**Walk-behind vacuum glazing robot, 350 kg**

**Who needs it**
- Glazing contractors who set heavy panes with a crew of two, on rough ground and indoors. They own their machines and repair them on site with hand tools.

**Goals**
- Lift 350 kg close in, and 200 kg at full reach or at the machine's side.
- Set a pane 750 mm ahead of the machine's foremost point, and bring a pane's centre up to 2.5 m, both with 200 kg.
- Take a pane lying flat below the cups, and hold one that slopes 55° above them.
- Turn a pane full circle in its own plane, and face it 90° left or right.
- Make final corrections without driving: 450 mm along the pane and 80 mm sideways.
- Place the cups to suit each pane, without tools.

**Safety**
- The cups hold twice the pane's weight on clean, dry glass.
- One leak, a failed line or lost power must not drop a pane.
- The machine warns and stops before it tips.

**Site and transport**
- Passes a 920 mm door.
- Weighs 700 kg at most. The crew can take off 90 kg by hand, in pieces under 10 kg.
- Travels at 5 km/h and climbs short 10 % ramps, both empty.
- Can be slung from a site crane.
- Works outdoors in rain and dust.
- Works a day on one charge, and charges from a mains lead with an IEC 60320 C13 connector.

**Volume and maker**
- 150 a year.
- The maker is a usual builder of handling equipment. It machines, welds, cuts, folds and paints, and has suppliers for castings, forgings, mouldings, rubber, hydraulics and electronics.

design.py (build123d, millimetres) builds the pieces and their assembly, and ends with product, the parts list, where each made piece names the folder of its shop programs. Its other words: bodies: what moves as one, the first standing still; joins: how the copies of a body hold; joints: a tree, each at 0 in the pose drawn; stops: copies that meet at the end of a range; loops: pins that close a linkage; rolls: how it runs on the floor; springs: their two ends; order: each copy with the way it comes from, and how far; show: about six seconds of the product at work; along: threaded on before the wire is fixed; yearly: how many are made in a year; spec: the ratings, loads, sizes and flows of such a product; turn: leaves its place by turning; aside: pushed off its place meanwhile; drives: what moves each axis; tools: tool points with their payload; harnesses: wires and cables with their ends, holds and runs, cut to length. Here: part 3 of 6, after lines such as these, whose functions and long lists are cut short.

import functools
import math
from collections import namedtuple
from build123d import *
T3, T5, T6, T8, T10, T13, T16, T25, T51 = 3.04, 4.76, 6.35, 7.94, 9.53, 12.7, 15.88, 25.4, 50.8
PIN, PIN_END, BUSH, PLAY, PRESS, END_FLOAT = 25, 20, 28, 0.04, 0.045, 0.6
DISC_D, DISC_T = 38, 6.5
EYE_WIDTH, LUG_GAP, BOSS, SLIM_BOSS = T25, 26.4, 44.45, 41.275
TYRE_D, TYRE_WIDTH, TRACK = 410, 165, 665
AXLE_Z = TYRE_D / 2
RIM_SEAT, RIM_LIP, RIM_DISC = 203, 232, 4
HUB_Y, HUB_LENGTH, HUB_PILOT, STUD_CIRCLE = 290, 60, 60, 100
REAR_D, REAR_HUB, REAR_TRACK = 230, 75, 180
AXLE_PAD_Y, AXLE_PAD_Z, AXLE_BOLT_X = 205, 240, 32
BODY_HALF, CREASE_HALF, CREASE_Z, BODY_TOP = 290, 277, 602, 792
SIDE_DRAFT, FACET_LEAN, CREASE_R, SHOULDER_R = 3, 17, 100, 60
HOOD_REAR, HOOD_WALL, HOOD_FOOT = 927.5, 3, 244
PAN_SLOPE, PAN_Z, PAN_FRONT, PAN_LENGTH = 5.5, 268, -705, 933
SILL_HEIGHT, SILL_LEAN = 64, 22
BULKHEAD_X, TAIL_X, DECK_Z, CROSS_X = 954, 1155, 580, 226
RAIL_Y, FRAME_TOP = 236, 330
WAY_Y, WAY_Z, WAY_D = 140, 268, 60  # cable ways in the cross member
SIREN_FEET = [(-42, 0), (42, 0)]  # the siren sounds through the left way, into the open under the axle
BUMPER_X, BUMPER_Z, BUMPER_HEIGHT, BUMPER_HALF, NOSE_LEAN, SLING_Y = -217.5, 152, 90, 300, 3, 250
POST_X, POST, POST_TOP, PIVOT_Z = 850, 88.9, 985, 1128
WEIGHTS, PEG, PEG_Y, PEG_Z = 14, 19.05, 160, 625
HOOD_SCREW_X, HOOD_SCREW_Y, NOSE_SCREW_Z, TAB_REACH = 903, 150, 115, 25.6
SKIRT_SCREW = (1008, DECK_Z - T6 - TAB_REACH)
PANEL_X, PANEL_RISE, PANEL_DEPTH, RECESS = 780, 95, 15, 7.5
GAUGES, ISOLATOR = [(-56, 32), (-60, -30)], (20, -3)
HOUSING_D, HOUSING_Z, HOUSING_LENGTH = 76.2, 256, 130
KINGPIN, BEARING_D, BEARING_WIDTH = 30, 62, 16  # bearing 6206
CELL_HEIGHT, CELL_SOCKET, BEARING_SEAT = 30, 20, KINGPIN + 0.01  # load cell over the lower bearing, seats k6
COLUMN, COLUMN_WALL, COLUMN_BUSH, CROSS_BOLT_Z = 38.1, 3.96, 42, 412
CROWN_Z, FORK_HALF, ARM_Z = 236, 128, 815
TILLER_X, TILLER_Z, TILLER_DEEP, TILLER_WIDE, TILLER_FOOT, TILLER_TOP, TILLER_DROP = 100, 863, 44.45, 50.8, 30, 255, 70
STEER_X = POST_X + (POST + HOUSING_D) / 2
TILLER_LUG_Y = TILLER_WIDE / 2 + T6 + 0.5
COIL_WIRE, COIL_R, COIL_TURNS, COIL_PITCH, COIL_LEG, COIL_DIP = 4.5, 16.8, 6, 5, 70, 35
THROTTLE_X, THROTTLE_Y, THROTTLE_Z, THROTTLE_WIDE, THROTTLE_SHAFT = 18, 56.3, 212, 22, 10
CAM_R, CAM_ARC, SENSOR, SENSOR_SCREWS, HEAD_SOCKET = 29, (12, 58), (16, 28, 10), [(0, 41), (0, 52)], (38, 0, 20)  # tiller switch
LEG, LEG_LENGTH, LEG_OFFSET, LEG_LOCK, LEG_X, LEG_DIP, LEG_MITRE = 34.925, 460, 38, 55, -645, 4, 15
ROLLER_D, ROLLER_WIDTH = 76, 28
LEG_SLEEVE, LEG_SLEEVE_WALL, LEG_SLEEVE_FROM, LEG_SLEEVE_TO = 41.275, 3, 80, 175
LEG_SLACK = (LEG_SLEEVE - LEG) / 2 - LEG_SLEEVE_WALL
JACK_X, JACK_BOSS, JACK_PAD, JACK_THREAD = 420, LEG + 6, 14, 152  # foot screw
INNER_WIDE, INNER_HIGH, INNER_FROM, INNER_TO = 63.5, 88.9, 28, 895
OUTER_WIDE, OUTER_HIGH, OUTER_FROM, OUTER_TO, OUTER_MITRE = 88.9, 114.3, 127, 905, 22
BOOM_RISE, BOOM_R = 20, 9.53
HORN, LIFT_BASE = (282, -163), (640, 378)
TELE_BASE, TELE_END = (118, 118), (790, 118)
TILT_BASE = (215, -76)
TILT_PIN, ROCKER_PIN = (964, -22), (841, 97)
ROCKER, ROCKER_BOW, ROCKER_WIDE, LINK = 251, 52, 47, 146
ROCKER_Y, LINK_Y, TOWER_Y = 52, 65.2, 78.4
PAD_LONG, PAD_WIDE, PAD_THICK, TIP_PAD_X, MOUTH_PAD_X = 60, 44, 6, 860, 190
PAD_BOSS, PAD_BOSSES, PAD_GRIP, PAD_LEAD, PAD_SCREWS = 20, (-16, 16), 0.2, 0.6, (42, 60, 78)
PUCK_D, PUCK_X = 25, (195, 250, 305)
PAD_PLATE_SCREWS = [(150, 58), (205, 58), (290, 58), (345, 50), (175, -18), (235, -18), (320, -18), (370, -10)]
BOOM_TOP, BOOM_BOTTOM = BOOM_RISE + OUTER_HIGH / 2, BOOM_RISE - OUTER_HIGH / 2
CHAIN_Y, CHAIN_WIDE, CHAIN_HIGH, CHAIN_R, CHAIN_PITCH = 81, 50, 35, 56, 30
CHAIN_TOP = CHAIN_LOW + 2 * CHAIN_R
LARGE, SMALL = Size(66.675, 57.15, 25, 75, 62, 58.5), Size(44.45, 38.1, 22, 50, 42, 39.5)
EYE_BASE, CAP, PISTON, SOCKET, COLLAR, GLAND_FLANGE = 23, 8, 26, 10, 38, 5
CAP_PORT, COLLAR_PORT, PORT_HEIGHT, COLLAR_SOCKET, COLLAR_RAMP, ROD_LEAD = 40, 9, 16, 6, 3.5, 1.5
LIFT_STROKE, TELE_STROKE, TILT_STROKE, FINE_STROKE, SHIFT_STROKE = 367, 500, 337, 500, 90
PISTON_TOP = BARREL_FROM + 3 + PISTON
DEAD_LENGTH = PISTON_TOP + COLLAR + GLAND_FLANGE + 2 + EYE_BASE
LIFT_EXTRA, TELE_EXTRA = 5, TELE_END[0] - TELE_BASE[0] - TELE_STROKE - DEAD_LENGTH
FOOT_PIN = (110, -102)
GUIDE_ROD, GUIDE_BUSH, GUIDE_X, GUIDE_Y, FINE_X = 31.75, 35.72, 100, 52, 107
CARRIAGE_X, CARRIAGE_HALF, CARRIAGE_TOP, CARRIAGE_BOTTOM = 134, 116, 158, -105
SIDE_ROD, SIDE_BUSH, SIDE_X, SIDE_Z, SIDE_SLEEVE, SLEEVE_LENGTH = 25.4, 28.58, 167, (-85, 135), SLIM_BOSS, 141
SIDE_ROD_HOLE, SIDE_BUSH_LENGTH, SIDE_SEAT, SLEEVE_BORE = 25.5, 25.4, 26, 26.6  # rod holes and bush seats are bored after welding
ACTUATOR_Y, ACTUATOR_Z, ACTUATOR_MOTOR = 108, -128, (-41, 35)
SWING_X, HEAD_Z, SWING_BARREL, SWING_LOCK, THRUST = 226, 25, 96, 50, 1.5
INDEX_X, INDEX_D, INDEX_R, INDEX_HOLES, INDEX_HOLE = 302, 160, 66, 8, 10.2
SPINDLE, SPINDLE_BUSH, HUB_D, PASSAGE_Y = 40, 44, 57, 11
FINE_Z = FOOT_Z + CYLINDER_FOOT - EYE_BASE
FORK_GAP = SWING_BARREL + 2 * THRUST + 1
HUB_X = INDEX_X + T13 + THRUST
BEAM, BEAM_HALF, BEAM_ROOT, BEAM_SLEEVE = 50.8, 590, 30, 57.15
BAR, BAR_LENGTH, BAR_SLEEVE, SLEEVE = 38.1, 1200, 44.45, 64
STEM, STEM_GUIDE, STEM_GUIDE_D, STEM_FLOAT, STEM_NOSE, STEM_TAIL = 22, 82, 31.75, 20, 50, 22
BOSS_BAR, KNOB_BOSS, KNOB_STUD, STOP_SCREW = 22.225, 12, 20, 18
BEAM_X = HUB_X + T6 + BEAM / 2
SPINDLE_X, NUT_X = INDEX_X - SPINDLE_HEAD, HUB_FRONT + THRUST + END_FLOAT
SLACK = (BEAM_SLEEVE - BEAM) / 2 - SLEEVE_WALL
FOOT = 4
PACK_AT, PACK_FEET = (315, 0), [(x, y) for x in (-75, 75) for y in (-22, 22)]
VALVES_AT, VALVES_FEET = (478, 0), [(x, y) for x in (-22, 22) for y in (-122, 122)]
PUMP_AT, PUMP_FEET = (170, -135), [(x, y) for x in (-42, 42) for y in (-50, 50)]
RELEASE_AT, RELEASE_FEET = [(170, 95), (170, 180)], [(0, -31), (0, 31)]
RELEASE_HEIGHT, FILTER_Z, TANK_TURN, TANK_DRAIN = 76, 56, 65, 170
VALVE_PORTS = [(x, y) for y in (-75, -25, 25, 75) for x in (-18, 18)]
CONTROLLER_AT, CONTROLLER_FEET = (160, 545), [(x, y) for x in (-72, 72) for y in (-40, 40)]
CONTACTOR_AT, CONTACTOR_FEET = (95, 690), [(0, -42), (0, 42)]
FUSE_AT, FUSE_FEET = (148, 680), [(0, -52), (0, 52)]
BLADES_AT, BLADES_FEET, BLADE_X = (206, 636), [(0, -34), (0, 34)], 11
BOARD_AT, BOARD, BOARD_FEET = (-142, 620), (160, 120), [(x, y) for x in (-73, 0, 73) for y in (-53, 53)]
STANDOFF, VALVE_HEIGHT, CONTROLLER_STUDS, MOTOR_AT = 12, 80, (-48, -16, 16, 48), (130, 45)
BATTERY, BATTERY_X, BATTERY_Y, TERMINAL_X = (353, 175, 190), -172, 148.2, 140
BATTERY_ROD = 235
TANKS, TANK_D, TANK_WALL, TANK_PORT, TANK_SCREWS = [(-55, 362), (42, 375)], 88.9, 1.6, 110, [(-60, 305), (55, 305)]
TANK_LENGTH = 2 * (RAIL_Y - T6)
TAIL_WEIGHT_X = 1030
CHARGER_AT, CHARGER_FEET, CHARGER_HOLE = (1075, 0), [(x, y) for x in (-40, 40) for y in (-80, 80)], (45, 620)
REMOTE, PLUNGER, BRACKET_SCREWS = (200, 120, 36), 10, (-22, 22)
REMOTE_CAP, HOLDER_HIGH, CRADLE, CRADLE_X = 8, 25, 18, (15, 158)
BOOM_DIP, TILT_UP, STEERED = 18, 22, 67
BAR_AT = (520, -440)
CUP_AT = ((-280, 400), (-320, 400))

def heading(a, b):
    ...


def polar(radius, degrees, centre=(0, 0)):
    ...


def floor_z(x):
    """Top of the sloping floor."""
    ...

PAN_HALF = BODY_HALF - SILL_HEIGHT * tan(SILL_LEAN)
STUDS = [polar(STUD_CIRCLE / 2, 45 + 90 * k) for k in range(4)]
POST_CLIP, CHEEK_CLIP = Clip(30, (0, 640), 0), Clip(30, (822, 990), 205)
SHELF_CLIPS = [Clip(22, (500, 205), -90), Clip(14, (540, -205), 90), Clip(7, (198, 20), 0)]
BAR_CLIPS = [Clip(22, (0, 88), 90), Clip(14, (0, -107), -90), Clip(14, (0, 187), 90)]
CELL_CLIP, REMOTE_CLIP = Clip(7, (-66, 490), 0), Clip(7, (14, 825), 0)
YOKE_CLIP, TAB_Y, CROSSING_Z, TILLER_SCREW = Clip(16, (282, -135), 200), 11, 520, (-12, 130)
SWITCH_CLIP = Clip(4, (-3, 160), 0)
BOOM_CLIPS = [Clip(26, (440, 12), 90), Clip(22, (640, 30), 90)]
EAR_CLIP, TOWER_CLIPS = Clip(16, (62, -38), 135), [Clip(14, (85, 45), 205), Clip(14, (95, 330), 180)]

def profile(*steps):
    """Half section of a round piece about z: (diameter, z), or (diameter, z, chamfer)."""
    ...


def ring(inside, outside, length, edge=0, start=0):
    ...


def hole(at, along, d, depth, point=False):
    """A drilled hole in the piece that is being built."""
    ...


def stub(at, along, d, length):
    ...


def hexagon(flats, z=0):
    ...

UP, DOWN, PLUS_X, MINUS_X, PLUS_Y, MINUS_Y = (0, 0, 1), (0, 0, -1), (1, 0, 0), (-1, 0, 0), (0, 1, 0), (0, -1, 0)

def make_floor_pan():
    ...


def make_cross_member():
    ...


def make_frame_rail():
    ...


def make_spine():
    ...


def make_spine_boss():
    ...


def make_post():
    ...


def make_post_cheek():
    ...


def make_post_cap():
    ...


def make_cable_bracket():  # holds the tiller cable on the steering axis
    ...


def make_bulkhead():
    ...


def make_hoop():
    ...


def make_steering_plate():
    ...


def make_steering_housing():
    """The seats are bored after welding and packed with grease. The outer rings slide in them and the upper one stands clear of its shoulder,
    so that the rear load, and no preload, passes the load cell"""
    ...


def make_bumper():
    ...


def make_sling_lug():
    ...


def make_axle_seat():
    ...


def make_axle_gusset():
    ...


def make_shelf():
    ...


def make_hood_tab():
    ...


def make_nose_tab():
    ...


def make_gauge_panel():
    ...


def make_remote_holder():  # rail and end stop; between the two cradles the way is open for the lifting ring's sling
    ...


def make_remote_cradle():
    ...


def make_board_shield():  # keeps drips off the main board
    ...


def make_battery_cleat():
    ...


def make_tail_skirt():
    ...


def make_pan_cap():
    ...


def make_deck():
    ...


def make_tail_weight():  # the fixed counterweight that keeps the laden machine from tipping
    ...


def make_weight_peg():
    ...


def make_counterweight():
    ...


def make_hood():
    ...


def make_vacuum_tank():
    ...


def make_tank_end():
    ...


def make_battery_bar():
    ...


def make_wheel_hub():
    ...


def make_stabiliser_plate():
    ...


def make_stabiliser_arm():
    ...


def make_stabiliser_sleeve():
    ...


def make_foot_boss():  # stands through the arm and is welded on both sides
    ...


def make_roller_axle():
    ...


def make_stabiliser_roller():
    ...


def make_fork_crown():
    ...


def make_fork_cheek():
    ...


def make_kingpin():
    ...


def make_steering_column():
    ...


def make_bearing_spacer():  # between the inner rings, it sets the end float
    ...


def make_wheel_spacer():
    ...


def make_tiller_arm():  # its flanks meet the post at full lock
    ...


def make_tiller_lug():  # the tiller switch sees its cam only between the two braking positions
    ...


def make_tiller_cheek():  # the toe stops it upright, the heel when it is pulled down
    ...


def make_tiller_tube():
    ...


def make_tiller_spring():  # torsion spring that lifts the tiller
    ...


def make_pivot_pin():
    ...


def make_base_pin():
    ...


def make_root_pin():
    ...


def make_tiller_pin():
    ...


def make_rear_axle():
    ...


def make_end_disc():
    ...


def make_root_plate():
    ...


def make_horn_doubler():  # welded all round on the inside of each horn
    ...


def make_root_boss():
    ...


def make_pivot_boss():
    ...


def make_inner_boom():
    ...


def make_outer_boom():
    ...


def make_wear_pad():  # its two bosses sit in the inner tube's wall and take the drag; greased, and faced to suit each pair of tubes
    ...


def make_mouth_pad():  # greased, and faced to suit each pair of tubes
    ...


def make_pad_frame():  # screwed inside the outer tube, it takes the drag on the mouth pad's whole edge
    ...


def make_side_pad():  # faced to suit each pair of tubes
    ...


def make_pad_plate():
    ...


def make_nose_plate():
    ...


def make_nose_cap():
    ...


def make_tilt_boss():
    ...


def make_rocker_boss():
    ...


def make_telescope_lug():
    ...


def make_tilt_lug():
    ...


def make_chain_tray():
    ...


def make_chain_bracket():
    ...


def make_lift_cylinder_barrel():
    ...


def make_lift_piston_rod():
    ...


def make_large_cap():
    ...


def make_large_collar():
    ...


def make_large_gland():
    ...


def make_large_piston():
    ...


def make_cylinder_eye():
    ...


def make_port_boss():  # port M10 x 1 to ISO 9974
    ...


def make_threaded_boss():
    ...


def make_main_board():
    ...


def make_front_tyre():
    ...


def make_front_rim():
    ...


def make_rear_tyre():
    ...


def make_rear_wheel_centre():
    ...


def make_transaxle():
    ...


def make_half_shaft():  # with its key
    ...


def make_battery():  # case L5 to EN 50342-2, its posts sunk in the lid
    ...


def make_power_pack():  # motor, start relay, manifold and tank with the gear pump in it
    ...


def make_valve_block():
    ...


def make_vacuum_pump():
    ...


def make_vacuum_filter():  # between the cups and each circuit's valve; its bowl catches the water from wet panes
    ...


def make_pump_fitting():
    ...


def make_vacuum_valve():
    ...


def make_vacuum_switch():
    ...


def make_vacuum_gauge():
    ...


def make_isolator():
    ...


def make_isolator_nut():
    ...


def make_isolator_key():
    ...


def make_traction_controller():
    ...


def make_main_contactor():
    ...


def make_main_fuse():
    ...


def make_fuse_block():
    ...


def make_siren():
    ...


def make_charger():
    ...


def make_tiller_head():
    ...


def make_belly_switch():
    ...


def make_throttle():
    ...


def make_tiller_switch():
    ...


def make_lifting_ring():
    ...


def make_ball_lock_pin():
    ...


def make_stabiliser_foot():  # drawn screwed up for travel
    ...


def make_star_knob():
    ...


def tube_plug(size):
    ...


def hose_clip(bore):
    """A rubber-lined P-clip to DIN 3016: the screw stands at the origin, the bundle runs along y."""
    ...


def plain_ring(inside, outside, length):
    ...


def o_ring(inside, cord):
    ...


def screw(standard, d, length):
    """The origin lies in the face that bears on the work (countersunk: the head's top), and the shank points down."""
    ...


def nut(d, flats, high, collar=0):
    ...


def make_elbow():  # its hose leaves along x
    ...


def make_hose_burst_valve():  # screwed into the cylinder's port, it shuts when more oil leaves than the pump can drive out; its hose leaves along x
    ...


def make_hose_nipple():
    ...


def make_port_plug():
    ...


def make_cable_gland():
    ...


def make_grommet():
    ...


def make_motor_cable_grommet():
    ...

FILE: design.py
def make_board_standoff():
    with BuildPart() as part:
        extrude(hexagon(7), STANDOFF)
        stub((0, 0, -6), UP, 4, 6)
        hole((0, 0, STANDOFF), DOWN, 4, 8)
    return part.part


def make_column_bush():
    with BuildPart() as part:
        revolve(profile((COLUMN + 0.2, -T10), (COLUMN_BUSH, -T10, 0.5), (COLUMN_BUSH, 0), (50, 0), (50, 2), (COLUMN + 0.2, 2)), Axis.Z)
    return part.part


def make_battery_rod():
    with BuildPart() as part:
        revolve(ring(0, 10, BATTERY_ROD, 0.6, -BATTERY_ROD), Axis.Z)
    return part.part


def make_bearing_inner_ring():
    with BuildPart() as part:
        revolve(ring(KINGPIN, 40, BEARING_WIDTH), Axis.Z)
        revolve(ring(KINGPIN, 54, 8, start=4), Axis.Z)
    return part.part


def make_bearing_outer_ring():  # with its seals
    with BuildPart() as part:
        revolve(ring(40.1, BEARING_D, BEARING_WIDTH), Axis.Z)
        revolve(ring(40, 54.1, 8.1, start=3.95), Axis.Z, mode=Mode.SUBTRACT)
    return part.part


def make_load_cell():  # its rim stands on the bearing's outer ring; its socket lies flush, and is plugged through the housing's wall
    with BuildPart() as part:
        revolve(profile((52, 0), (BEARING_D - 0.1, 0), (BEARING_D - 0.1, CELL_HEIGHT), (40, CELL_HEIGHT), (40, 1), (52, 1)), Axis.Z)
    return part.part


def make_union_dowel():
    return plain_ring(2.4, 4, 12)


def make_beam_plug():
    return tube_plug(BEAM)


def make_bar_plug():
    return tube_plug(BAR)


def make_clip_30():
    return hose_clip(30)


def make_clip_26():
    return hose_clip(26)


def make_clip_22():
    return hose_clip(22)


def make_clip_16():
    return hose_clip(16)


def make_clip_14():
    return hose_clip(14)


def make_clip_11():
    return hose_clip(11)


def make_clip_7():
    return hose_clip(7)


def make_clip_4():
    return hose_clip(4)


def make_pivot_bush():
    return plain_ring(PIN + 0.02, BUSH + PRESS, 25)


def make_link_bush():
    return plain_ring(PIN + 0.02, BUSH + PRESS, 12)


def make_guide_bush():
    return plain_ring(GUIDE_ROD + 0.08, GUIDE_BUSH + PRESS, 44.45)


def make_side_bush():
    return plain_ring(SIDE_ROD + 0.08, SIDE_BUSH + PRESS, SIDE_BUSH_LENGTH)


def make_hub_bush():
    return plain_ring(SPINDLE + 0.02, SPINDLE_BUSH + PRESS, 20)


def make_swing_thrust_washer():
    return plain_ring(26, 44, THRUST)


def make_hub_thrust_washer():
    return plain_ring(SPINDLE + 0.2, 62, THRUST)


def make_large_rod_seal():
    return plain_ring(LARGE.rod - 0.9, LARGE.rod + 6, 5.5)


def make_large_wiper():
    return plain_ring(LARGE.rod, LARGE.rod + 6, 4)


def make_large_piston_seal():
    return plain_ring(LARGE.bore - 8, LARGE.bore + 1.3, 4.6)


def make_large_gland_o_ring():
    return o_ring(54, 2.5)


def make_large_piston_o_ring():
    return o_ring(24, 2.5)


def make_small_rod_seal():
    return plain_ring(SMALL.rod - 0.9, SMALL.rod + 6, 5.5)


def make_small_wiper():
    return plain_ring(SMALL.rod, SMALL.rod + 6, 4)


def make_small_piston_seal():
    return plain_ring(SMALL.bore - 8, SMALL.bore + 1.3, 4.6)


def make_small_gland_o_ring():
    return o_ring(35, 2.5)


def make_small_piston_o_ring():
    return o_ring(21, 2.5)


def make_disc_screw_thread_lock():
    return screw("ISO10642", 8, 20)


def make_piston_screw_thread_lock():
    return screw("ISO10642", 12, 35)


def make_actuator_rod_screw():
    return screw("ISO10642", 10, 25)


def make_wheel_bolt_thread_lock():
    return screw("ISO4017", 12, 16)


def make_rod_bolt_thread_lock():
    return screw("ISO4017", 12, 30)


def make_stabiliser_bolt():
    return screw("ISO4017", 12, 65)


def make_axle_screw():
    return screw("ISO4762", 10, 30)


def make_actuator_screw():
    return screw("ISO4762", 10, 45)


def make_union_screw_thread_lock():
    return screw("ISO4762", 10, 60)


def make_cross_bolt():
    return screw("ISO4762", 8, 50)


def make_mount_screw_thread_lock():
    return screw("ISO4762", 6, 10)


def make_button_screw():
    return screw("ISO7380", 6, 10)


def make_cover_screw():
    return screw("ISO7380", 6, 12)


def make_tank_screw():
    return screw("ISO4762", 6, 14)


def make_short_button_screw():
    return screw("ISO7380", 6, 8)


def make_siren_screw_nylon_patch():
    return screw("ISO4762", 5, 10)


def make_small_screw_thread_lock():
    return screw("ISO4762", 5, 10)


def make_short_screw():
    return screw("ISO4762", 5, 8)


def make_board_screw():
    return screw("ISO4762", 4, 8)


def make_switch_screw_thread_lock():
    return screw("ISO4762", 3, 16)


def make_stabiliser_nut():
    return nut(12, 18, 10.8, 3.6)


def make_cross_bolt_nut():
    return nut(8, 13, 6.8, 2.4)


def make_battery_nut():
    return nut(10, 16, 8.4, 3)


def make_stem_nut_thread_lock():
    return nut(16, 24, 14.8)


def make_hood_washer():
    return plain_ring(6.4, 18, 1.6)


def make_stem_washer():
    return plain_ring(17, 30, 3)


def make_weight_washer():
    return plain_ring(10.5, 30, 2.5)


# ---------------------------------------------------------------- places
def at(frame, x=0, y=0, z=0):
    return [round(v, 3) for v in (frame * Pos(x, y, z)).position]


def way(frame, direction):
    return [round(v, 6) for v in (frame * Pos(*direction)).position - frame.position]


def facing(point, direction, x_dir=None):
    return Plane(point, x_dir=x_dir, z_dir=direction).location


def side_on(y, x=0, z=0):
    """A plate drawn in x and z, with its underside at y; its thickness runs toward -y."""
    return Pos(x, y, z) * Rot(90, 0, 0)


def pair(inside, thickness, x=0, z=0):
    return [side_on(inside + thickness, x, z), side_on(-inside, x, z)]


def across(x, y=0, z=0):
    """A plate drawn in y and z, with its underside at x."""
    return facing((x, y, z), PLUS_X, PLUS_Y)


def outward(y, x=0, z=0):
    """Both ends of a cross pin, with z pointing out."""
    return [Pos(x, y, z) * Rot(-90, 0, 0), Pos(x, -y, z) * Rot(90, 0, 0)]


def within(frames, places):
    listed = lambda item: item if isinstance(item, list) else [item]
    return [frame * place for frame in listed(frames) for place in listed(places)]


def ends(frames, span):
    """Both ends of something that lies along z, with z pointing out."""
    return within(frames, [Pos(0, 0, span / 2), Rot(180, 0, 0) * Pos(0, 0, span / 2)])


def aimed(a, b):
    """A cylinder from pin a toward pin b, both given in x and z."""
    return Pos(a[0], 0, a[1]) * Rot(0, 90 - heading(a, b), 0)


def port(diameter, z, turn=0):
    """On a cylinder's skin, with x toward the rod."""
    return Rot(0, 0, turn) * facing((0, diameter / 2, z), PLUS_Y, UP)


def on_bulkhead(place):
    return facing((BULKHEAD_X, *place), MINUS_X, MINUS_Y)


def on_shelf(place):
    return Pos(*place, FRAME_TOP + T6)


def screws_of(frames, pattern, z=FOOT):
    return within(frames, [Pos(x, y, z) for x, y in pattern])


def clipped(y, clip):
    """A clip on the face at -y of a plate that is drawn in x and z."""
    return side_on(-y, *clip.screw) * Rot(0, 0, -clip.turn)


PAN = Pos(HOOD_REAR, 0, PAN_Z) * Rot(0, -PAN_SLOPE, 0)
NOSE = Pos(BUMPER_X, 0, BUMPER_Z) * Rot(0, NOSE_LEAN, 0)
HOOD_SCREWS = [place for y in (HOOD_SCREW_Y, -HOOD_SCREW_Y) for place in (Pos(HOOD_SCREW_X, y, BODY_TOP), NOSE * facing((-T10, y, NOSE_SCREW_Z), MINUS_X))]
PANEL = Pos(PANEL_X, CREASE_HALF, CREASE_Z) * Rot(FACET_LEAN, 0, 0) * facing((0, -PANEL_DEPTH, PANEL_RISE), PLUS_Y, MINUS_X)
KEY_PLACE = PANEL * Pos(*ISOLATOR)
HOLDER = Pos(886, POST / 2 + T13, 1000) * Rot(0, 0, 180) * Rot(0, -31, 0)
REMOTE_PLACE = HOLDER * Pos(0, -REMOTE[1] - T3 - 1, 0)
WHEELS = outward(HUB_Y, 0, AXLE_Z)
SILLS = [PAN * Pos(LEG_X, side * PAN_HALF, 0) * Rot(-side * SILL_LEAN, 0, 0) * Pos(0, 0, 40) * Rot(0, LEG_DIP, 0) * Rot(90 - side * 90, 0, 0) for side in (1, -1)]
LEGS = within(SILLS, Pos(0, LEG_OFFSET, 0))
LEG_TOPS = [leg * Rot(turn, 0, 0) * Pos(0, 0, LEG / 2 + 0.4 + T6) for leg, turn in zip(LEGS, (0, 180))]
ROLLERS = within(LEGS, across(LEG_LENGTH))
JACKS = [leg * Rot(turn, 0, 0) * Pos(JACK_X, 0, 0) for leg, turn in zip(LEGS, (0, 180))]
BATTERIES = [PAN * Pos(BATTERY_X, side * BATTERY_Y, T5) for side in (1, -1)]
CLAMP = PAN * Pos(BATTERY_X, 0, T5)
TANK_PLACES = [side_on(TANK_LENGTH / 2, *tank) * Rot(0, 0, TANK_TURN) for tank in TANKS]
TANK_PORTS = within(TANK_PLACES, facing((TANK_D / 2, 0, TANK_PORT), PLUS_X, MINUS_Y))
TANK_DRAINS = [facing((x, TANK_LENGTH / 2 - TANK_DRAIN, z - TANK_D / 2), DOWN) for x, z in TANKS]
PACK, VALVES, PUMP, RELEASES = on_shelf(PACK_AT), on_shelf(VALVES_AT), on_shelf(PUMP_AT), [on_shelf(place) for place in RELEASE_AT]
PUMP_FITTING, FILTERS = PUMP * facing((0, 60, 62), PLUS_Y, PLUS_X), within(RELEASES, Pos(56, 0, FILTER_Z) * Rot(0, 0, -90))
LOAD_CELL = Pos(STEER_X, 0, HOUSING_Z + BEARING_WIDTH)
SIREN = across(CROSS_X + T6, -WAY_Y, WAY_Z)
CONTROLLER, CONTACTOR, FUSE, BLADES = map(on_bulkhead, (CONTROLLER_AT, CONTACTOR_AT, FUSE_AT, BLADES_AT))
MAIN_BOARD = on_bulkhead(BOARD_AT) * Pos(0, 0, STANDOFF)
CHARGER = Pos(*CHARGER_AT, DECK_Z)

STEER = Pos(STEER_X, 0, 0) * Rot(0, 0, STEERED)
TILLER = STEER * Pos(TILLER_X, 0, TILLER_Z)
TILLER_HEAD = TILLER * Pos(0, 0, TILLER_TOP)
TILLER_SWITCH = TILLER * facing((0, TILLER_WIDE / 2 + T6, 0), PLUS_Y, MINUS_X)
REAR_WHEELS = within(STEER, outward(REAR_TRACK / 2, 0, REAR_D / 2))

BOOM = Pos(POST_X, 0, PIVOT_Z) * Rot(0, 0, 180) * Rot(0, BOOM_DIP, 0)
TUBES = BOOM * Pos(0, 0, BOOM_RISE)
TILT = Pos(TILT_PIN[0], 0, TILT_PIN[1]) * Rot(0, -TILT_UP, 0)
TOWER = BOOM * TILT
HEAD = TOWER * Pos(0, 0, HEAD_Z)
SWING = HEAD * Pos(SWING_X, 0, 0)
YOKE = SWING * Pos(0, 0, SWING_BARREL / 2 + THRUST - FORK_GAP / 2)
TIP_PADS = within(TUBES * Pos(TIP_PAD_X, 0, 0), [Rot(90 * k, 0, 0) * Pos(0, 0, (INNER_WIDE if k % 2 else INNER_HIGH) / 2) for k in range(4)])
MOUTH_PADS = within(TUBES * Pos(MOUTH_PAD_X, 0, 0), [Rot(turn, 0, 0) * Pos(0, 0, OUTER_HIGH / 2 - T6 - PAD_THICK) for turn in (0, 180)])
PAD_HOLES = [(x, 0) for x in PAD_SCREWS]


def link_end(tilt):
    return at(TILT * Rot(0, -tilt, 0), FOOT_PIN[0], 0, FOOT_PIN[1])[::2]


def knee(tilt):
    """Where rocker and link meet."""
    span = math.dist(ROCKER_PIN, link_end(tilt))
    return polar(ROCKER, heading(ROCKER_PIN, link_end(tilt)) - math.degrees(math.acos((ROCKER**2 + span**2 - LINK**2) / (2 * ROCKER * span))), ROCKER_PIN)


def lift_end(lift):
    return at(BOOM * Rot(0, -lift, 0), HORN[0], 0, HORN[1])[::2]


def lifted(degrees):
    return round(math.dist(LIFT_BASE, lift_end(degrees)) - math.dist(LIFT_BASE, lift_end(0)), 1)


def tilted(degrees):
    return round(math.dist(TILT_BASE, knee(degrees)) - math.dist(TILT_BASE, knee(0)), 1)


LINK_END, KNEE, LIFT_END = link_end(0), knee(0), lift_end(0)
LIFT_OUT = math.dist(LIFT_BASE, LIFT_END) - DEAD_LENGTH - LIFT_STROKE - LIFT_EXTRA
TILT_OUT = math.dist(TILT_BASE, KNEE) - DEAD_LENGTH - TILT_STROKE
LIFT_RAM, TILT_RAM, TELE_RAM, FINE_RAM = aimed(LIFT_BASE, LIFT_END), BOOM * aimed(TILT_BASE, KNEE), BOOM * aimed(TELE_BASE, TELE_END), TOWER * Pos(FINE_X, 0, FINE_Z)
LIFT_TURN, TILT_TURN, TELE_TURN, FINE_TURN = -90, 180, 60, 90
LIFT_PORTS = within(LIFT_RAM, [port(LARGE.outside, CAP_PORT, LIFT_TURN), port(LARGE.collar, PISTON_TOP + LIFT_STROKE + COLLAR_PORT, LIFT_TURN)])
TILT_PORTS = within(TILT_RAM, [port(LARGE.outside, CAP_PORT, TILT_TURN), port(LARGE.collar, PISTON_TOP + TILT_STROKE + COLLAR_PORT, TILT_TURN)])
TELE_PORTS = within(TELE_RAM, [port(SMALL.outside, CAP_PORT, TELE_TURN), port(SMALL.collar, PISTON_TOP + TELE_STROKE + COLLAR_PORT, TELE_TURN)])
FINE_PORTS = within(FINE_RAM, [port(SMALL.outside, CAP_PORT, FINE_TURN), port(SMALL.collar, PISTON_TOP + FINE_STROKE + COLLAR_PORT, FINE_TURN)])


def fittings_on(ports, *turns):
    return [place * Pos(0, 0, PORT_HEIGHT) * Rot(0, 0, turn) for place, turn in zip(ports, turns)]


LIFT_VALVES, TILT_VALVES = fittings_on(LIFT_PORTS, 0, 180), fittings_on(TILT_PORTS, 0, 180)
TELE_VALVES, FINE_VALVES = fittings_on(TELE_PORTS, 180, 180), fittings_on(FINE_PORTS, 0, -120)
TANK_ELBOWS = fittings_on(TANK_PORTS, -90, 50)
SPINDLE_ELBOWS = [HEAD * facing((SPINDLE_X, y, 0), MINUS_X, DOWN) for y in (-PASSAGE_Y, PASSAGE_Y)]
VALVE_NIPPLES = screws_of(VALVES, VALVE_PORTS, VALVE_HEIGHT)
VALVE_ELBOWS = [VALVES * facing((x, 108, 55), PLUS_Y, UP) for x in (15, -15)]
PACK_NIPPLES = screws_of(PACK, [(-30, 0), (30, 0)], 135)

# Each knob draws its sleeve against the far side of the tube.
BEAM_ARMS = [HEAD * Pos(BEAM_X, 0, 0) * Rot(turn, 0, 0) for turn in (0, 180)]
BEAM_SLEEVES = [HEAD * Pos(BEAM_X - SLACK, 0, z) * Rot(0, 0, 180) for z in BAR_AT]
CROSS_SLEEVES = [HEAD * Pos(BEAM_X - SLACK + (BEAM_SLEEVE + BAR_SLEEVE) / 2, 0, z) * Rot(turn, 0, 0) for z, turn in zip(BAR_AT, (-90, 90))]
BARS = within(CROSS_SLEEVES, Pos(-SLACK, 0, 0))
HOLDERS = [cross * Pos(0, 0, side * y) for cross, side, places in zip(CROSS_SLEEVES, (1, -1), CUP_AT) for y in places]
STEMS = within(HOLDERS, across(-35, (BAR_SLEEVE + STEM_GUIDE_D) / 2))
CUPS = within(STEMS, Pos(0, 0, STEM_GUIDE + STEM_FLOAT + STEM_NOSE))
STEM_ELBOWS = [stem * Pos(0, 0, -STEM_TAIL) * Rot(180, 0, 0) for stem in STEMS]
SWING_PLUNGER = YOKE * Pos(SWING_LOCK, 0, FORK_GAP / 2 + T13)
ROTATION_PLUNGER = HEAD * across(HUB_X + T13, INDEX_R)
ACTUATOR = TOWER * across(CARRIAGE_X + T10, -ACTUATOR_Y, ACTUATOR_Z)

POST_CLIPS = [facing((POST_X - POST / 2, -POST_CLIP.screw[0], POST_CLIP.screw[1]), MINUS_X, MINUS_Y), clipped(POST / 2 + T13, CHEEK_CLIP)]
BOOM_CLIP_PLACES = [BOOM * clipped(OUTER_WIDE / 2, clip) for clip in BOOM_CLIPS]
TOWER_CLIP_PLACES = [TOWER * clipped(TOWER_Y + T10, clip) for clip in (EAR_CLIP, *TOWER_CLIPS)]
SHELF_CLIP_PLACES = [on_shelf(clip.screw) * Rot(0, 0, clip.turn) for clip in SHELF_CLIPS]
BAR_CLIP_PLACES = [CLAMP * Pos(*clip.screw, BATTERY[2] + T25) * Rot(0, 0, clip.turn) for clip in BAR_CLIPS]
CROSSING_CLIP = facing((POST_X - POST / 2, 0, CROSSING_Z), MINUS_X, UP)
CELL_CLIP_PLACE = facing((BULKHEAD_X, *CELL_CLIP.screw), MINUS_X, PLUS_Y)
REMOTE_CLIP_PLACE = facing((POST_X - POST / 2, *REMOTE_CLIP.screw), MINUS_X, PLUS_Y)
TILLER_CLIP = TILLER * facing((-TILLER_DEEP / 2, *TILLER_SCREW), MINUS_X, PLUS_Y)
SWITCH_CLIP_PLACE = TILLER * facing((TILLER_DEEP / 2, *SWITCH_CLIP.screw), PLUS_X, PLUS_Y)
YOKE_CLIP_PLACE = HEAD * clipped(-TAB_Y, YOKE_CLIP)
GLANDS = [Pos(POST_X - 5, 0, POST_TOP + T5), Pos(STEER_X, 0, POST_TOP + T5), across(BULKHEAD_X + T6, *CHARGER_HOLE)]


@functools.cache
def made(make):
    return make()


if __name__ == "__main__":
    assembly = Compound(children=[
        PAN * across(PAN_FRONT) * made(make_floor_pan),  # Floor pan-1
        across(CROSS_X) * made(make_cross_member),  # Cross member-1
        Pos(POST_X, 0, 0) * made(make_post),  # Post-1
        Pos(STEER_X, 0, HOUSING_Z) * made(make_steering_housing),  # Steering housing-1
        *[place * made(make_spine) for place in pair(POST / 2, T8)],  # Spine
        *[place * made(make_spine_boss) for place in outward(LUG_GAP / 2, *LIFT_BASE)],  # Spine boss
        *[place * made(make_frame_rail) for place in pair(RAIL_Y, T6)],  # Frame rail
        across(BULKHEAD_X) * made(make_bulkhead),  # Bulkhead-1
        *[place * made(make_battery_cleat) for place in within(BATTERIES, [across(-BATTERY[0] / 2 - T6 - 0.3), across(BATTERY[0] / 2 + 0.3)]) + within(CLAMP, pair(BATTERY_Y - BATTERY[1] / 2 - T6 - 0.3, T6))],  # Battery cleat
        CLAMP * made(make_threaded_boss),  # Threaded boss-1
        NOSE * across(-T10) * made(make_bumper),  # Bumper-1
        *[place * made(make_sling_lug) for place in within(NOSE, pair(SLING_Y - T13, T13, -T10))],  # Sling lug
        *[place * made(make_nose_tab) for place in [NOSE * across(HOOD_WALL - T10, y, NOSE_SCREW_Z) for y in (HOOD_SCREW_Y, -HOOD_SCREW_Y)]],  # Nose tab
        *[place * made(make_axle_seat) for place in [Pos(0, y, AXLE_PAD_Z) for y in (AXLE_PAD_Y, -AXLE_PAD_Y)]],  # Axle seat
        *[place * made(make_axle_gusset) for place in [Rot(0, 0, turn) * across(-T10 / 2, -RAIL_Y, AXLE_PAD_Z + T13) for turn in (180, 0)]],  # Axle gusset
        Pos(0, 0, FRAME_TOP) * made(make_shelf),  # Shelf-1
        Pos(STEER_X, 0, BODY_TOP - T10) * made(make_steering_plate),  # Steering plate-1
        PANEL * Pos(0, 0, -T5) * made(make_gauge_panel),  # Gauge panel-1
        *[place * made(make_hoop) for place in [across(BULKHEAD_X - T25), Rot(0, 0, 180) * across(-BULKHEAD_X)]],  # Hoop
        on_bulkhead(BOARD_AT) * made(make_board_shield),  # Board shield-1
        *[place * made(make_hood_tab) for place in [Pos(HOOD_SCREW_X, y, BODY_TOP - HOOD_WALL - T6) for y in (HOOD_SCREW_Y, -HOOD_SCREW_Y)]],  # Hood tab
        *[place * made(make_post_cheek) for place in pair(POST / 2, T13)],  # Post cheek
        Pos(POST_X, 0, POST_TOP) * made(make_post_cap),  # Post cap-1
        *[place * made(make_lifting_ring) for place in [Pos(POST_X, 0, 945) * Rot(0, 0, turn) * side_on(-POST / 2 - T13) for turn in (180, 0)]],  # Lifting ring
        HOLDER * made(make_remote_holder),  # Remote holder-1
        *[place * made(make_remote_cradle) for place in [HOLDER * facing((x, 0, -T3), MINUS_X, MINUS_Y) for x in CRADLE_X]],  # Remote cradle
        *[place * made(make_tail_weight) for place in [across(x, 0, floor_z(x + T51)) for x in (TAIL_WEIGHT_X, TAIL_WEIGHT_X + T51)]],  # Tail weight
        PAN * across(PAN_FRONT + PAN_LENGTH - T5, 0, T5) * made(make_pan_cap),  # Pan cap-1
        Pos(0, 0, 0) * made(make_tail_skirt),  # Tail skirt-1
        Pos(0, 0, DECK_Z - T6) * made(make_deck),  # Deck-1
        *[place * made(make_hood_tab) for place in within(pair(BODY_HALF - T3 - T6, T6, *SKIRT_SCREW), Rot(0, 0, 90))],  # Hood tab
        *[place * made(make_weight_peg) for place in [across(BULKHEAD_X + T6, y, PEG_Z) for y in (PEG_Y, -PEG_Y)]],  # Weight peg
        *[place * made(make_stabiliser_plate) for place in within(SILLS, [Pos(0, 0, LEG / 2 + 0.4), Pos(0, 0, -LEG / 2 - 0.4 - T6)])],  # Stabiliser plate
        Pos(STEER_X, 0, BODY_TOP) * made(make_column_bush),  # Column bush-1

        LOAD_CELL * made(make_load_cell),  # Load cell-1
        *[place * made(make_bearing_outer_ring) for place in ends(Pos(STEER_X, 0, HOUSING_Z + HOUSING_LENGTH / 2), HOUSING_LENGTH - 2 * BEARING_WIDTH)],  # Bearing outer ring
        *[place * made(make_bearing_inner_ring) for place in ends(Pos(STEER_X, 0, HOUSING_Z + HOUSING_LENGTH / 2), HOUSING_LENGTH - 2 * BEARING_WIDTH)],  # Bearing inner ring
        LOAD_CELL * made(make_bearing_spacer),  # Bearing spacer-1
        STEER * Pos(0, 0, HOUSING_Z + HOUSING_LENGTH) * Rot(0, 0, -STEERED) * made(make_steering_column),  # Steering column-1
        STEER * Pos(0, 0, ARM_Z) * made(make_tiller_arm),  # Tiller arm-1
        *[place * made(make_tiller_lug) for place in within(TILLER, pair(TILLER_LUG_Y, T5))],  # Tiller lug
        STEER * Pos(0, 0, CROWN_Z) * made(make_fork_crown),  # Fork crown-1
        STEER * Pos(0, 0, CROWN_Z) * Rot(0, 0, -STEERED) * made(make_kingpin),  # Kingpin-1
        *[place * made(make_fork_cheek) for place in within(STEER, pair(FORK_HALF, T10, 0, REAR_D / 2))],  # Fork cheek
        facing((STEER_X, COLUMN / 2, CROSS_BOLT_Z), PLUS_Y) * made(make_cross_bolt),  # Cross bolt-1
        facing((STEER_X, -COLUMN / 2, CROSS_BOLT_Z), MINUS_Y) * made(make_cross_bolt_nut),  # Cross bolt nut-1
        *[place * made(make_rear_wheel_centre) for place in REAR_WHEELS],  # Rear wheel centre
        *[place * made(make_rear_tyre) for place in REAR_WHEELS],  # Rear tyre
        STEER * side_on((REAR_TRACK - REAR_HUB - 1) / 2, 0, REAR_D / 2) * made(make_wheel_spacer),  # Wheel spacer-1
        STEER * side_on(0, 0, REAR_D / 2) * made(make_rear_axle),  # Rear axle-1
        *[place * made(make_end_disc) for place in ends(STEER * side_on(0, 0, REAR_D / 2), 2 * (FORK_HALF + T10))],  # End disc
        *[place * made(make_disc_screw_thread_lock) for place in ends(STEER * side_on(0, 0, REAR_D / 2), 2 * (FORK_HALF + T10) + 2 * DISC_T)],  # Disc screw, thread lock
        across(CROSS_X + T6, WAY_Y, WAY_Z) * made(make_motor_cable_grommet),  # Motor cable grommet-1
        Pos(0, 0, AXLE_Z) * made(make_transaxle),  # Transaxle-1
        *[place * made(make_half_shaft) for place in WHEELS],  # Half shaft
        *[place * made(make_axle_screw) for place in [Pos(x, y, AXLE_PAD_Z + T13) for x in (-AXLE_BOLT_X, AXLE_BOLT_X) for y in (AXLE_PAD_Y, -AXLE_PAD_Y)]],  # Axle screw
        *[place * made(make_wheel_hub) for place in WHEELS],  # Wheel hub
        *[place * made(make_end_disc) for place in within(WHEELS, Pos(0, 0, HUB_LENGTH + 6))],  # End disc
        *[place * made(make_disc_screw_thread_lock) for place in within(WHEELS, Pos(0, 0, HUB_LENGTH + 6 + DISC_T))],  # Disc screw, thread lock
        *[place * made(make_front_rim) for place in outward(TRACK / 2, 0, AXLE_Z)],  # Front rim
        *[place * made(make_front_tyre) for place in outward(TRACK / 2, 0, AXLE_Z)],  # Front tyre
        *[place * made(make_wheel_bolt_thread_lock) for place in screws_of(WHEELS, STUDS, HUB_LENGTH + RIM_DISC)],  # Wheel bolt, thread lock
        LEGS[0] * made(make_stabiliser_arm),  # Stabiliser arm-1
        LEGS[0] * Pos(0, 0, -LEG_SLACK) * across(LEG_SLEEVE_FROM) * made(make_stabiliser_sleeve),  # Stabiliser sleeve-1
        ROLLERS[0] * made(make_roller_axle),  # Roller axle-1
        ROLLERS[0] * Pos(0, 0, 6.3) * made(make_stabiliser_roller),  # Stabiliser roller-1
        ROLLERS[0] * Pos(0, 0, ROLLER_WIDTH + 6.6) * made(make_end_disc),  # End disc-5
        ROLLERS[0] * Pos(0, 0, ROLLER_WIDTH + 6.6 + DISC_T) * made(make_disc_screw_thread_lock),  # Disc screw, thread lock-5
        LEGS[1] * made(make_stabiliser_arm),  # Stabiliser arm-2
        LEGS[1] * Pos(0, 0, -LEG_SLACK) * across(LEG_SLEEVE_FROM) * made(make_stabiliser_sleeve),  # Stabiliser sleeve-2
        ROLLERS[1] * made(make_roller_axle),  # Roller axle-2
        ROLLERS[1] * Pos(0, 0, 6.3) * made(make_stabiliser_roller),  # Stabiliser roller-2
        ROLLERS[1] * Pos(0, 0, ROLLER_WIDTH + 6.6) * made(make_end_disc),  # End disc-6
        ROLLERS[1] * Pos(0, 0, ROLLER_WIDTH + 6.6 + DISC_T) * made(make_disc_screw_thread_lock),  # Disc screw, thread lock-6
        *[place * made(make_foot_boss) for place in within(JACKS, Pos(0, 0, -JACK_BOSS / 2))],  # Foot boss
        *[place * made(make_stabiliser_foot) for place in within(JACKS, Pos(0, 0, -JACK_BOSS / 2 - JACK_PAD - 2))],  # Stabiliser foot
        *[place * made(make_stabiliser_bolt) for place in LEG_TOPS],  # Stabiliser bolt
        *[place * made(make_stabiliser_nut) for place in within(LEG_TOPS, Rot(180, 0, 0) * Pos(0, 0, LEG + 0.8 + 2 * T6))],  # Stabiliser nut
        *[place * made(make_ball_lock_pin) for place in within(LEG_TOPS, Pos(LEG_LOCK, 0, 0))],  # Ball lock pin
        side_on(RAIL_Y) * made(make_tank_end),  # Tank end-1
        *[place * made(make_vacuum_tank) for place in TANK_PLACES],  # Vacuum tank
        side_on(T6 - RAIL_Y) * made(make_tank_end),  # Tank end-2
        *[place * made(make_port_boss) for place in TANK_PORTS + TANK_DRAINS],  # Port boss
        *[place * made(make_port_plug) for place in fittings_on(TANK_DRAINS, 0, 0)],  # Port plug
        *[place * made(make_elbow) for place in TANK_ELBOWS],  # Elbow
        *[place * made(make_tank_screw) for place in [end for screw_at in TANK_SCREWS for end in outward(RAIL_Y + T6, *screw_at)]],  # Tank screw
        PACK * made(make_power_pack),  # Power pack-1
        *[place * made(make_mount_screw_thread_lock) for place in screws_of(PACK, PACK_FEET)],  # Mount screw, thread lock
        VALVES * made(make_valve_block),  # Valve block-1
        *[place * made(make_mount_screw_thread_lock) for place in screws_of(VALVES, VALVES_FEET)],  # Mount screw, thread lock
        *[place * made(make_hose_nipple) for place in VALVE_NIPPLES + PACK_NIPPLES],  # Hose nipple
        *[place * made(make_elbow) for place in VALVE_ELBOWS],  # Elbow
        PUMP * made(make_vacuum_pump),  # Vacuum pump-1
        PUMP_FITTING * made(make_pump_fitting),  # Pump fitting-1
        *[place * made(make_vacuum_valve) for place in RELEASES],  # Vacuum valve
        *[place * made(make_vacuum_filter) for place in FILTERS],  # Vacuum filter
        *[place * made(make_mount_screw_thread_lock) for place in screws_of(PUMP, PUMP_FEET) + screws_of(RELEASES, RELEASE_FEET)],  # Mount screw, thread lock
        *[place * made(make_vacuum_switch) for place in within(RELEASES, Pos(15, 0, RELEASE_HEIGHT))],  # Vacuum switch
        CONTROLLER * made(make_traction_controller),  # Traction controller-1
        CONTACTOR * made(make_main_contactor),  # Main contactor-1
        FUSE * made(make_main_fuse),  # Main fuse-1
        BLADES * made(make_fuse_block),  # Fuse block-1
        SIREN * made(make_siren),  # Siren-1
        *[place * made(make_small_screw_thread_lock) for place in screws_of(CONTROLLER, CONTROLLER_FEET) + screws_of(CONTACTOR, CONTACTOR_FEET) + screws_of(FUSE, FUSE_FEET) + screws_of(BLADES, BLADES_FEET)],  # Small screw, thread lock
        *[place * made(make_siren_screw_nylon_patch) for place in screws_of(SIREN, SIREN_FEET)],  # Siren screw, nylon patch
        *[place * made(make_board_standoff) for place in screws_of(MAIN_BOARD, BOARD_FEET, -STANDOFF)],  # Board standoff
        MAIN_BOARD * made(make_main_board),  # Main board-1
        *[place * made(make_board_screw) for place in screws_of(MAIN_BOARD, BOARD_FEET, 1.6)],  # Board screw
        *[place * made(make_vacuum_gauge) for place in screws_of(PANEL, GAUGES, 0)],  # Vacuum gauge
        KEY_PLACE * made(make_isolator),  # Isolator-1
        KEY_PLACE * made(make_isolator_nut),  # Isolator nut-1
        *[place * made(make_cable_gland) for place in GLANDS],  # Cable gland
        facing((POST_X, POST / 2, 560), PLUS_Y) * made(make_grommet),  # Grommet-1
        *[place * made(make_battery) for place in BATTERIES],  # Battery
        CLAMP * Pos(0, 0, BATTERY_ROD + 1) * made(make_battery_rod),  # Battery rod-1
        CLAMP * Pos(0, 0, BATTERY[2] + T25 / 2) * facing((0, 0, 0), PLUS_Y, UP) * made(make_battery_bar),  # Battery bar-1
        CLAMP * Pos(0, 0, BATTERY[2] + T25) * made(make_battery_nut),  # Battery nut-1
        CHARGER * made(make_charger),  # Charger-1
        *[place * made(make_mount_screw_thread_lock) for place in screws_of(CHARGER, CHARGER_FEET)],  # Mount screw, thread lock
        *[place * made(make_counterweight) for place in [across(BULKHEAD_X + T6 + k * T13) for k in range(WEIGHTS)]],  # Counterweight
        *[place * made(make_weight_washer) for place in [across(BULKHEAD_X + T6 + WEIGHTS * T13, y, PEG_Z) for y in (PEG_Y, -PEG_Y)]],  # Weight washer
        *[place * made(make_star_knob) for place in [across(BULKHEAD_X + T6 + WEIGHTS * T13 + 2.5 - KNOB_STUD, y, PEG_Z) for y in (PEG_Y, -PEG_Y)]],  # Star knob
        TILLER * facing((0, COIL_PITCH * COIL_TURNS / 2, 0), MINUS_Y, MINUS_X) * made(make_tiller_spring),  # Tiller spring-1
        TILLER * made(make_tiller_tube),  # Tiller tube-1
        *[place * made(make_tiller_cheek) for place in within(TILLER, pair(TILLER_WIDE / 2, T6))],  # Tiller cheek
        TILLER_SWITCH * made(make_tiller_switch),  # Tiller switch-1
        *[place * made(make_switch_screw_thread_lock) for place in screws_of(TILLER_SWITCH, SENSOR_SCREWS, SENSOR[2])],  # Switch screw, thread lock
        TILLER_HEAD * made(make_tiller_head),  # Tiller head-1
        TILLER_HEAD * Pos(0, 0, 236) * made(make_belly_switch),  # Belly switch-1
        *[place * made(make_throttle) for place in within(TILLER_HEAD, pair(THROTTLE_Y, THROTTLE_WIDE, THROTTLE_X, THROTTLE_Z))],  # Throttle
        *[place * made(make_button_screw) for place in within(TILLER_HEAD, outward(TILLER_WIDE / 2, 0, -20))],  # Button screw
        TILLER * side_on(0) * made(make_tiller_pin),  # Tiller pin-1
        *[place * made(make_end_disc) for place in ends(TILLER * side_on(0), 2 * (TILLER_LUG_Y + T5))],  # End disc
        *[place * made(make_disc_screw_thread_lock) for place in ends(TILLER * side_on(0), 2 * (TILLER_LUG_Y + T5) + 2 * DISC_T)],  # Disc screw, thread lock
        LIFT_RAM * Rot(0, 0, LIFT_TURN) * made(make_lift_cylinder_barrel),  # Lift cylinder barrel-1
        LIFT_RAM * Pos(0, 0, EYE_BASE) * made(make_large_cap),  # Large cap-1
        LIFT_RAM * Pos(0, 0, PISTON_TOP + LIFT_STROKE) * Rot(0, 0, LIFT_TURN) * made(make_large_collar),  # Large collar-1
        LIFT_RAM * Rot(0, 180, 0) * side_on(EYE_WIDTH / 2) * made(make_cylinder_eye),  # Cylinder eye-1
        *[place * made(make_port_boss) for place in LIFT_PORTS],  # Port boss
        LIFT_RAM * side_on(EYE_WIDTH / 2) * made(make_pivot_bush),  # Pivot bush-1
        LIFT_RAM * Pos(0, 0, PISTON_TOP - SOCKET + LIFT_OUT) * made(make_lift_piston_rod),  # Lift piston rod-1
        LIFT_RAM * side_on(EYE_WIDTH / 2, 0, DEAD_LENGTH + LIFT_STROKE + LIFT_OUT + LIFT_EXTRA) * made(make_cylinder_eye),  # Cylinder eye-2
        LIFT_RAM * side_on(EYE_WIDTH / 2, 0, DEAD_LENGTH + LIFT_STROKE + LIFT_OUT + LIFT_EXTRA) * made(make_pivot_bush),  # Pivot bush-2
        LIFT_RAM * Pos(0, 0, PISTON_TOP + LIFT_STROKE) * made(make_large_gland),  # Large gland-1
        LIFT_RAM * Pos(0, 0, PISTON_TOP + LIFT_STROKE + 2.25) * made(make_large_rod_seal),  # Large rod seal-1
        LIFT_RAM * Pos(0, 0, PISTON_TOP + LIFT_STROKE + COLLAR + 1) * made(make_large_wiper),  # Large wiper-1
        LIFT_RAM * Pos(0, 0, PISTON_TOP + LIFT_STROKE + 17.65) * made(make_large_gland_o_ring),  # Large gland O-ring-1
        LIFT_RAM * Pos(0, 0, PISTON_TOP - PISTON + LIFT_OUT) * made(make_large_piston),  # Large piston-1
        LIFT_RAM * Pos(0, 0, PISTON_TOP - PISTON + LIFT_OUT + 22.65) * made(make_large_piston_o_ring),  # Large piston O-ring-1
        LIFT_RAM * Pos(0, 0, PISTON_TOP - PISTON + LIFT_OUT + 15.2) * made(make_large_piston_seal),  # Large piston seal-1
        LIFT_RAM * Pos(0, 0, PISTON_TOP - PISTON + LIFT_OUT) * Rot(180, 0, 0) * made(make_piston_screw_thread_lock),  # Piston screw, thread lock-1
        *[place * made(make_hose_burst_valve) for place in LIFT_VALVES],  # Hose burst valve
        side_on(0, *LIFT_BASE) * made(make_base_pin),  # Base pin-1
        *[place * made(make_end_disc) for place in ends(side_on(0, *LIFT_BASE), POST + 2 * T8)],  # End disc
        *[place * made(make_disc_screw_thread_lock) for place in ends(side_on(0, *LIFT_BASE), POST + 2 * T8 + 2 * DISC_T)],  # Disc screw, thread lock
        side_on(0, POST_X + POST / 2, POST_TOP + T5) * made(make_cable_bracket),  # Cable bracket-1
        *[place * made(make_mount_screw_thread_lock) for place in [across(POST_X + POST / 2 + T5, y, POST_TOP + T5 - 42) for y in BRACKET_SCREWS]],  # Mount screw, thread lock
        Pos(0, 0, 0) * made(make_hood),  # Hood-1
        *[place * made(make_hood_washer) for place in HOOD_SCREWS],  # Hood washer
        *[place * made(make_cover_screw) for place in within(HOOD_SCREWS, Pos(0, 0, 1.6))],  # Cover screw
        KEY_PLACE * made(make_isolator_key),  # Isolator key-1
        TUBES * made(make_inner_boom),  # Inner boom-1
        *[place * made(make_root_plate) for place in within(BOOM, pair(INNER_WIDE / 2, T10))],  # Root plate
        *[place * made(make_horn_doubler) for place in within(BOOM, pair(INNER_WIDE / 2 - T16, T16))],  # Horn doubler
        BOOM * side_on((POST - 1) / 2) * made(make_pivot_boss),  # Pivot boss-1
        *[place * made(make_root_boss) for place in within(BOOM, outward(LUG_GAP / 2, *HORN))],  # Root boss
        *[place * made(make_root_boss) for place in within(BOOM, outward(LUG_GAP / 2, *TELE_BASE))],  # Root boss
        BOOM * Pos(0, 0, CHAIN_TOP - CHAIN_HIGH / 2 - T5) * made(make_chain_bracket),  # Chain bracket-1
        *[place * made(make_pivot_bush) for place in ends(BOOM * side_on(0), POST - 1 - 50)],  # Pivot bush
        *[place * made(make_wear_pad) for place in TIP_PADS],  # Wear pad
        TUBES * made(make_outer_boom),  # Outer boom-1
        TUBES * across(OUTER_TO) * made(make_nose_cap),  # Nose cap-1
        *[place * made(make_telescope_lug) for place in within(BOOM, pair(INNER_WIDE / 2, T10, *TELE_END))],  # Telescope lug
        *[place * made(make_root_boss) for place in within(BOOM, outward(LUG_GAP / 2, *TELE_END))],  # Root boss
        BOOM * side_on(0, *ROCKER_PIN) * made(make_rocker_boss),  # Rocker boss-1
        *[place * made(make_nose_plate) for place in within(BOOM, pair(OUTER_WIDE / 2, T6))],  # Nose plate
        BOOM * side_on(TOWER_Y - 0.5, *TILT_PIN) * made(make_tilt_boss),  # Tilt boss-1
        *[place * made(make_tilt_lug) for place in within(BOOM, pair(INNER_WIDE / 2, T10, *TILT_BASE))],  # Tilt lug
        *[place * made(make_root_boss) for place in within(BOOM, outward(LUG_GAP / 2, *TILT_BASE))],  # Root boss
        BOOM * Pos(0, 0, BOOM_BOTTOM - T5) * made(make_chain_tray),  # Chain tray-1
        *[place * made(make_pivot_bush) for place in ends(BOOM * side_on(0, *TILT_PIN), 2 * TOWER_Y - 1 - 50)],  # Pivot bush
        *[place * made(make_pivot_bush) for place in ends(BOOM * side_on(0, *ROCKER_PIN), 2 * ROCKER_Y - 1 - 50)],  # Pivot bush
        *[place * made(make_pad_frame) for place in within(MOUTH_PADS, Pos(0, 0, PAD_THICK - T5))],  # Pad frame
        *[place * made(make_mouth_pad) for place in MOUTH_PADS],  # Mouth pad
        *[place * made(make_button_screw) for place in screws_of(MOUTH_PADS, PAD_HOLES, PAD_THICK + T6)],  # Button screw
        *[place * made(make_side_pad) for place in [TUBES * side for x in PUCK_X for side in outward(OUTER_WIDE / 2 - T6 - PAD_THICK, x)]],  # Side pad
        *[place * made(make_pad_plate) for place in within(BOOM, pair(OUTER_WIDE / 2, T5))],  # Pad plate
        *[place * made(make_cover_screw) for place in [BOOM * outward(OUTER_WIDE / 2 + T5, *screw_at)[k] for k in (0, 1) for screw_at in PAD_PLATE_SCREWS]],  # Cover screw
        BOOM * side_on(0) * made(make_pivot_pin),  # Pivot pin-1
        *[place * made(make_end_disc) for place in ends(BOOM * side_on(0), POST + 2 * T13)],  # End disc
        *[place * made(make_disc_screw_thread_lock) for place in ends(BOOM * side_on(0), POST + 2 * T13 + 2 * DISC_T)],  # Disc screw, thread lock
        BOOM * side_on(0, *HORN) * made(make_root_pin),  # Root pin-1
        *[place * made(make_end_disc) for place in ends(BOOM * side_on(0, *HORN), INNER_WIDE + 2 * T10)],  # End disc
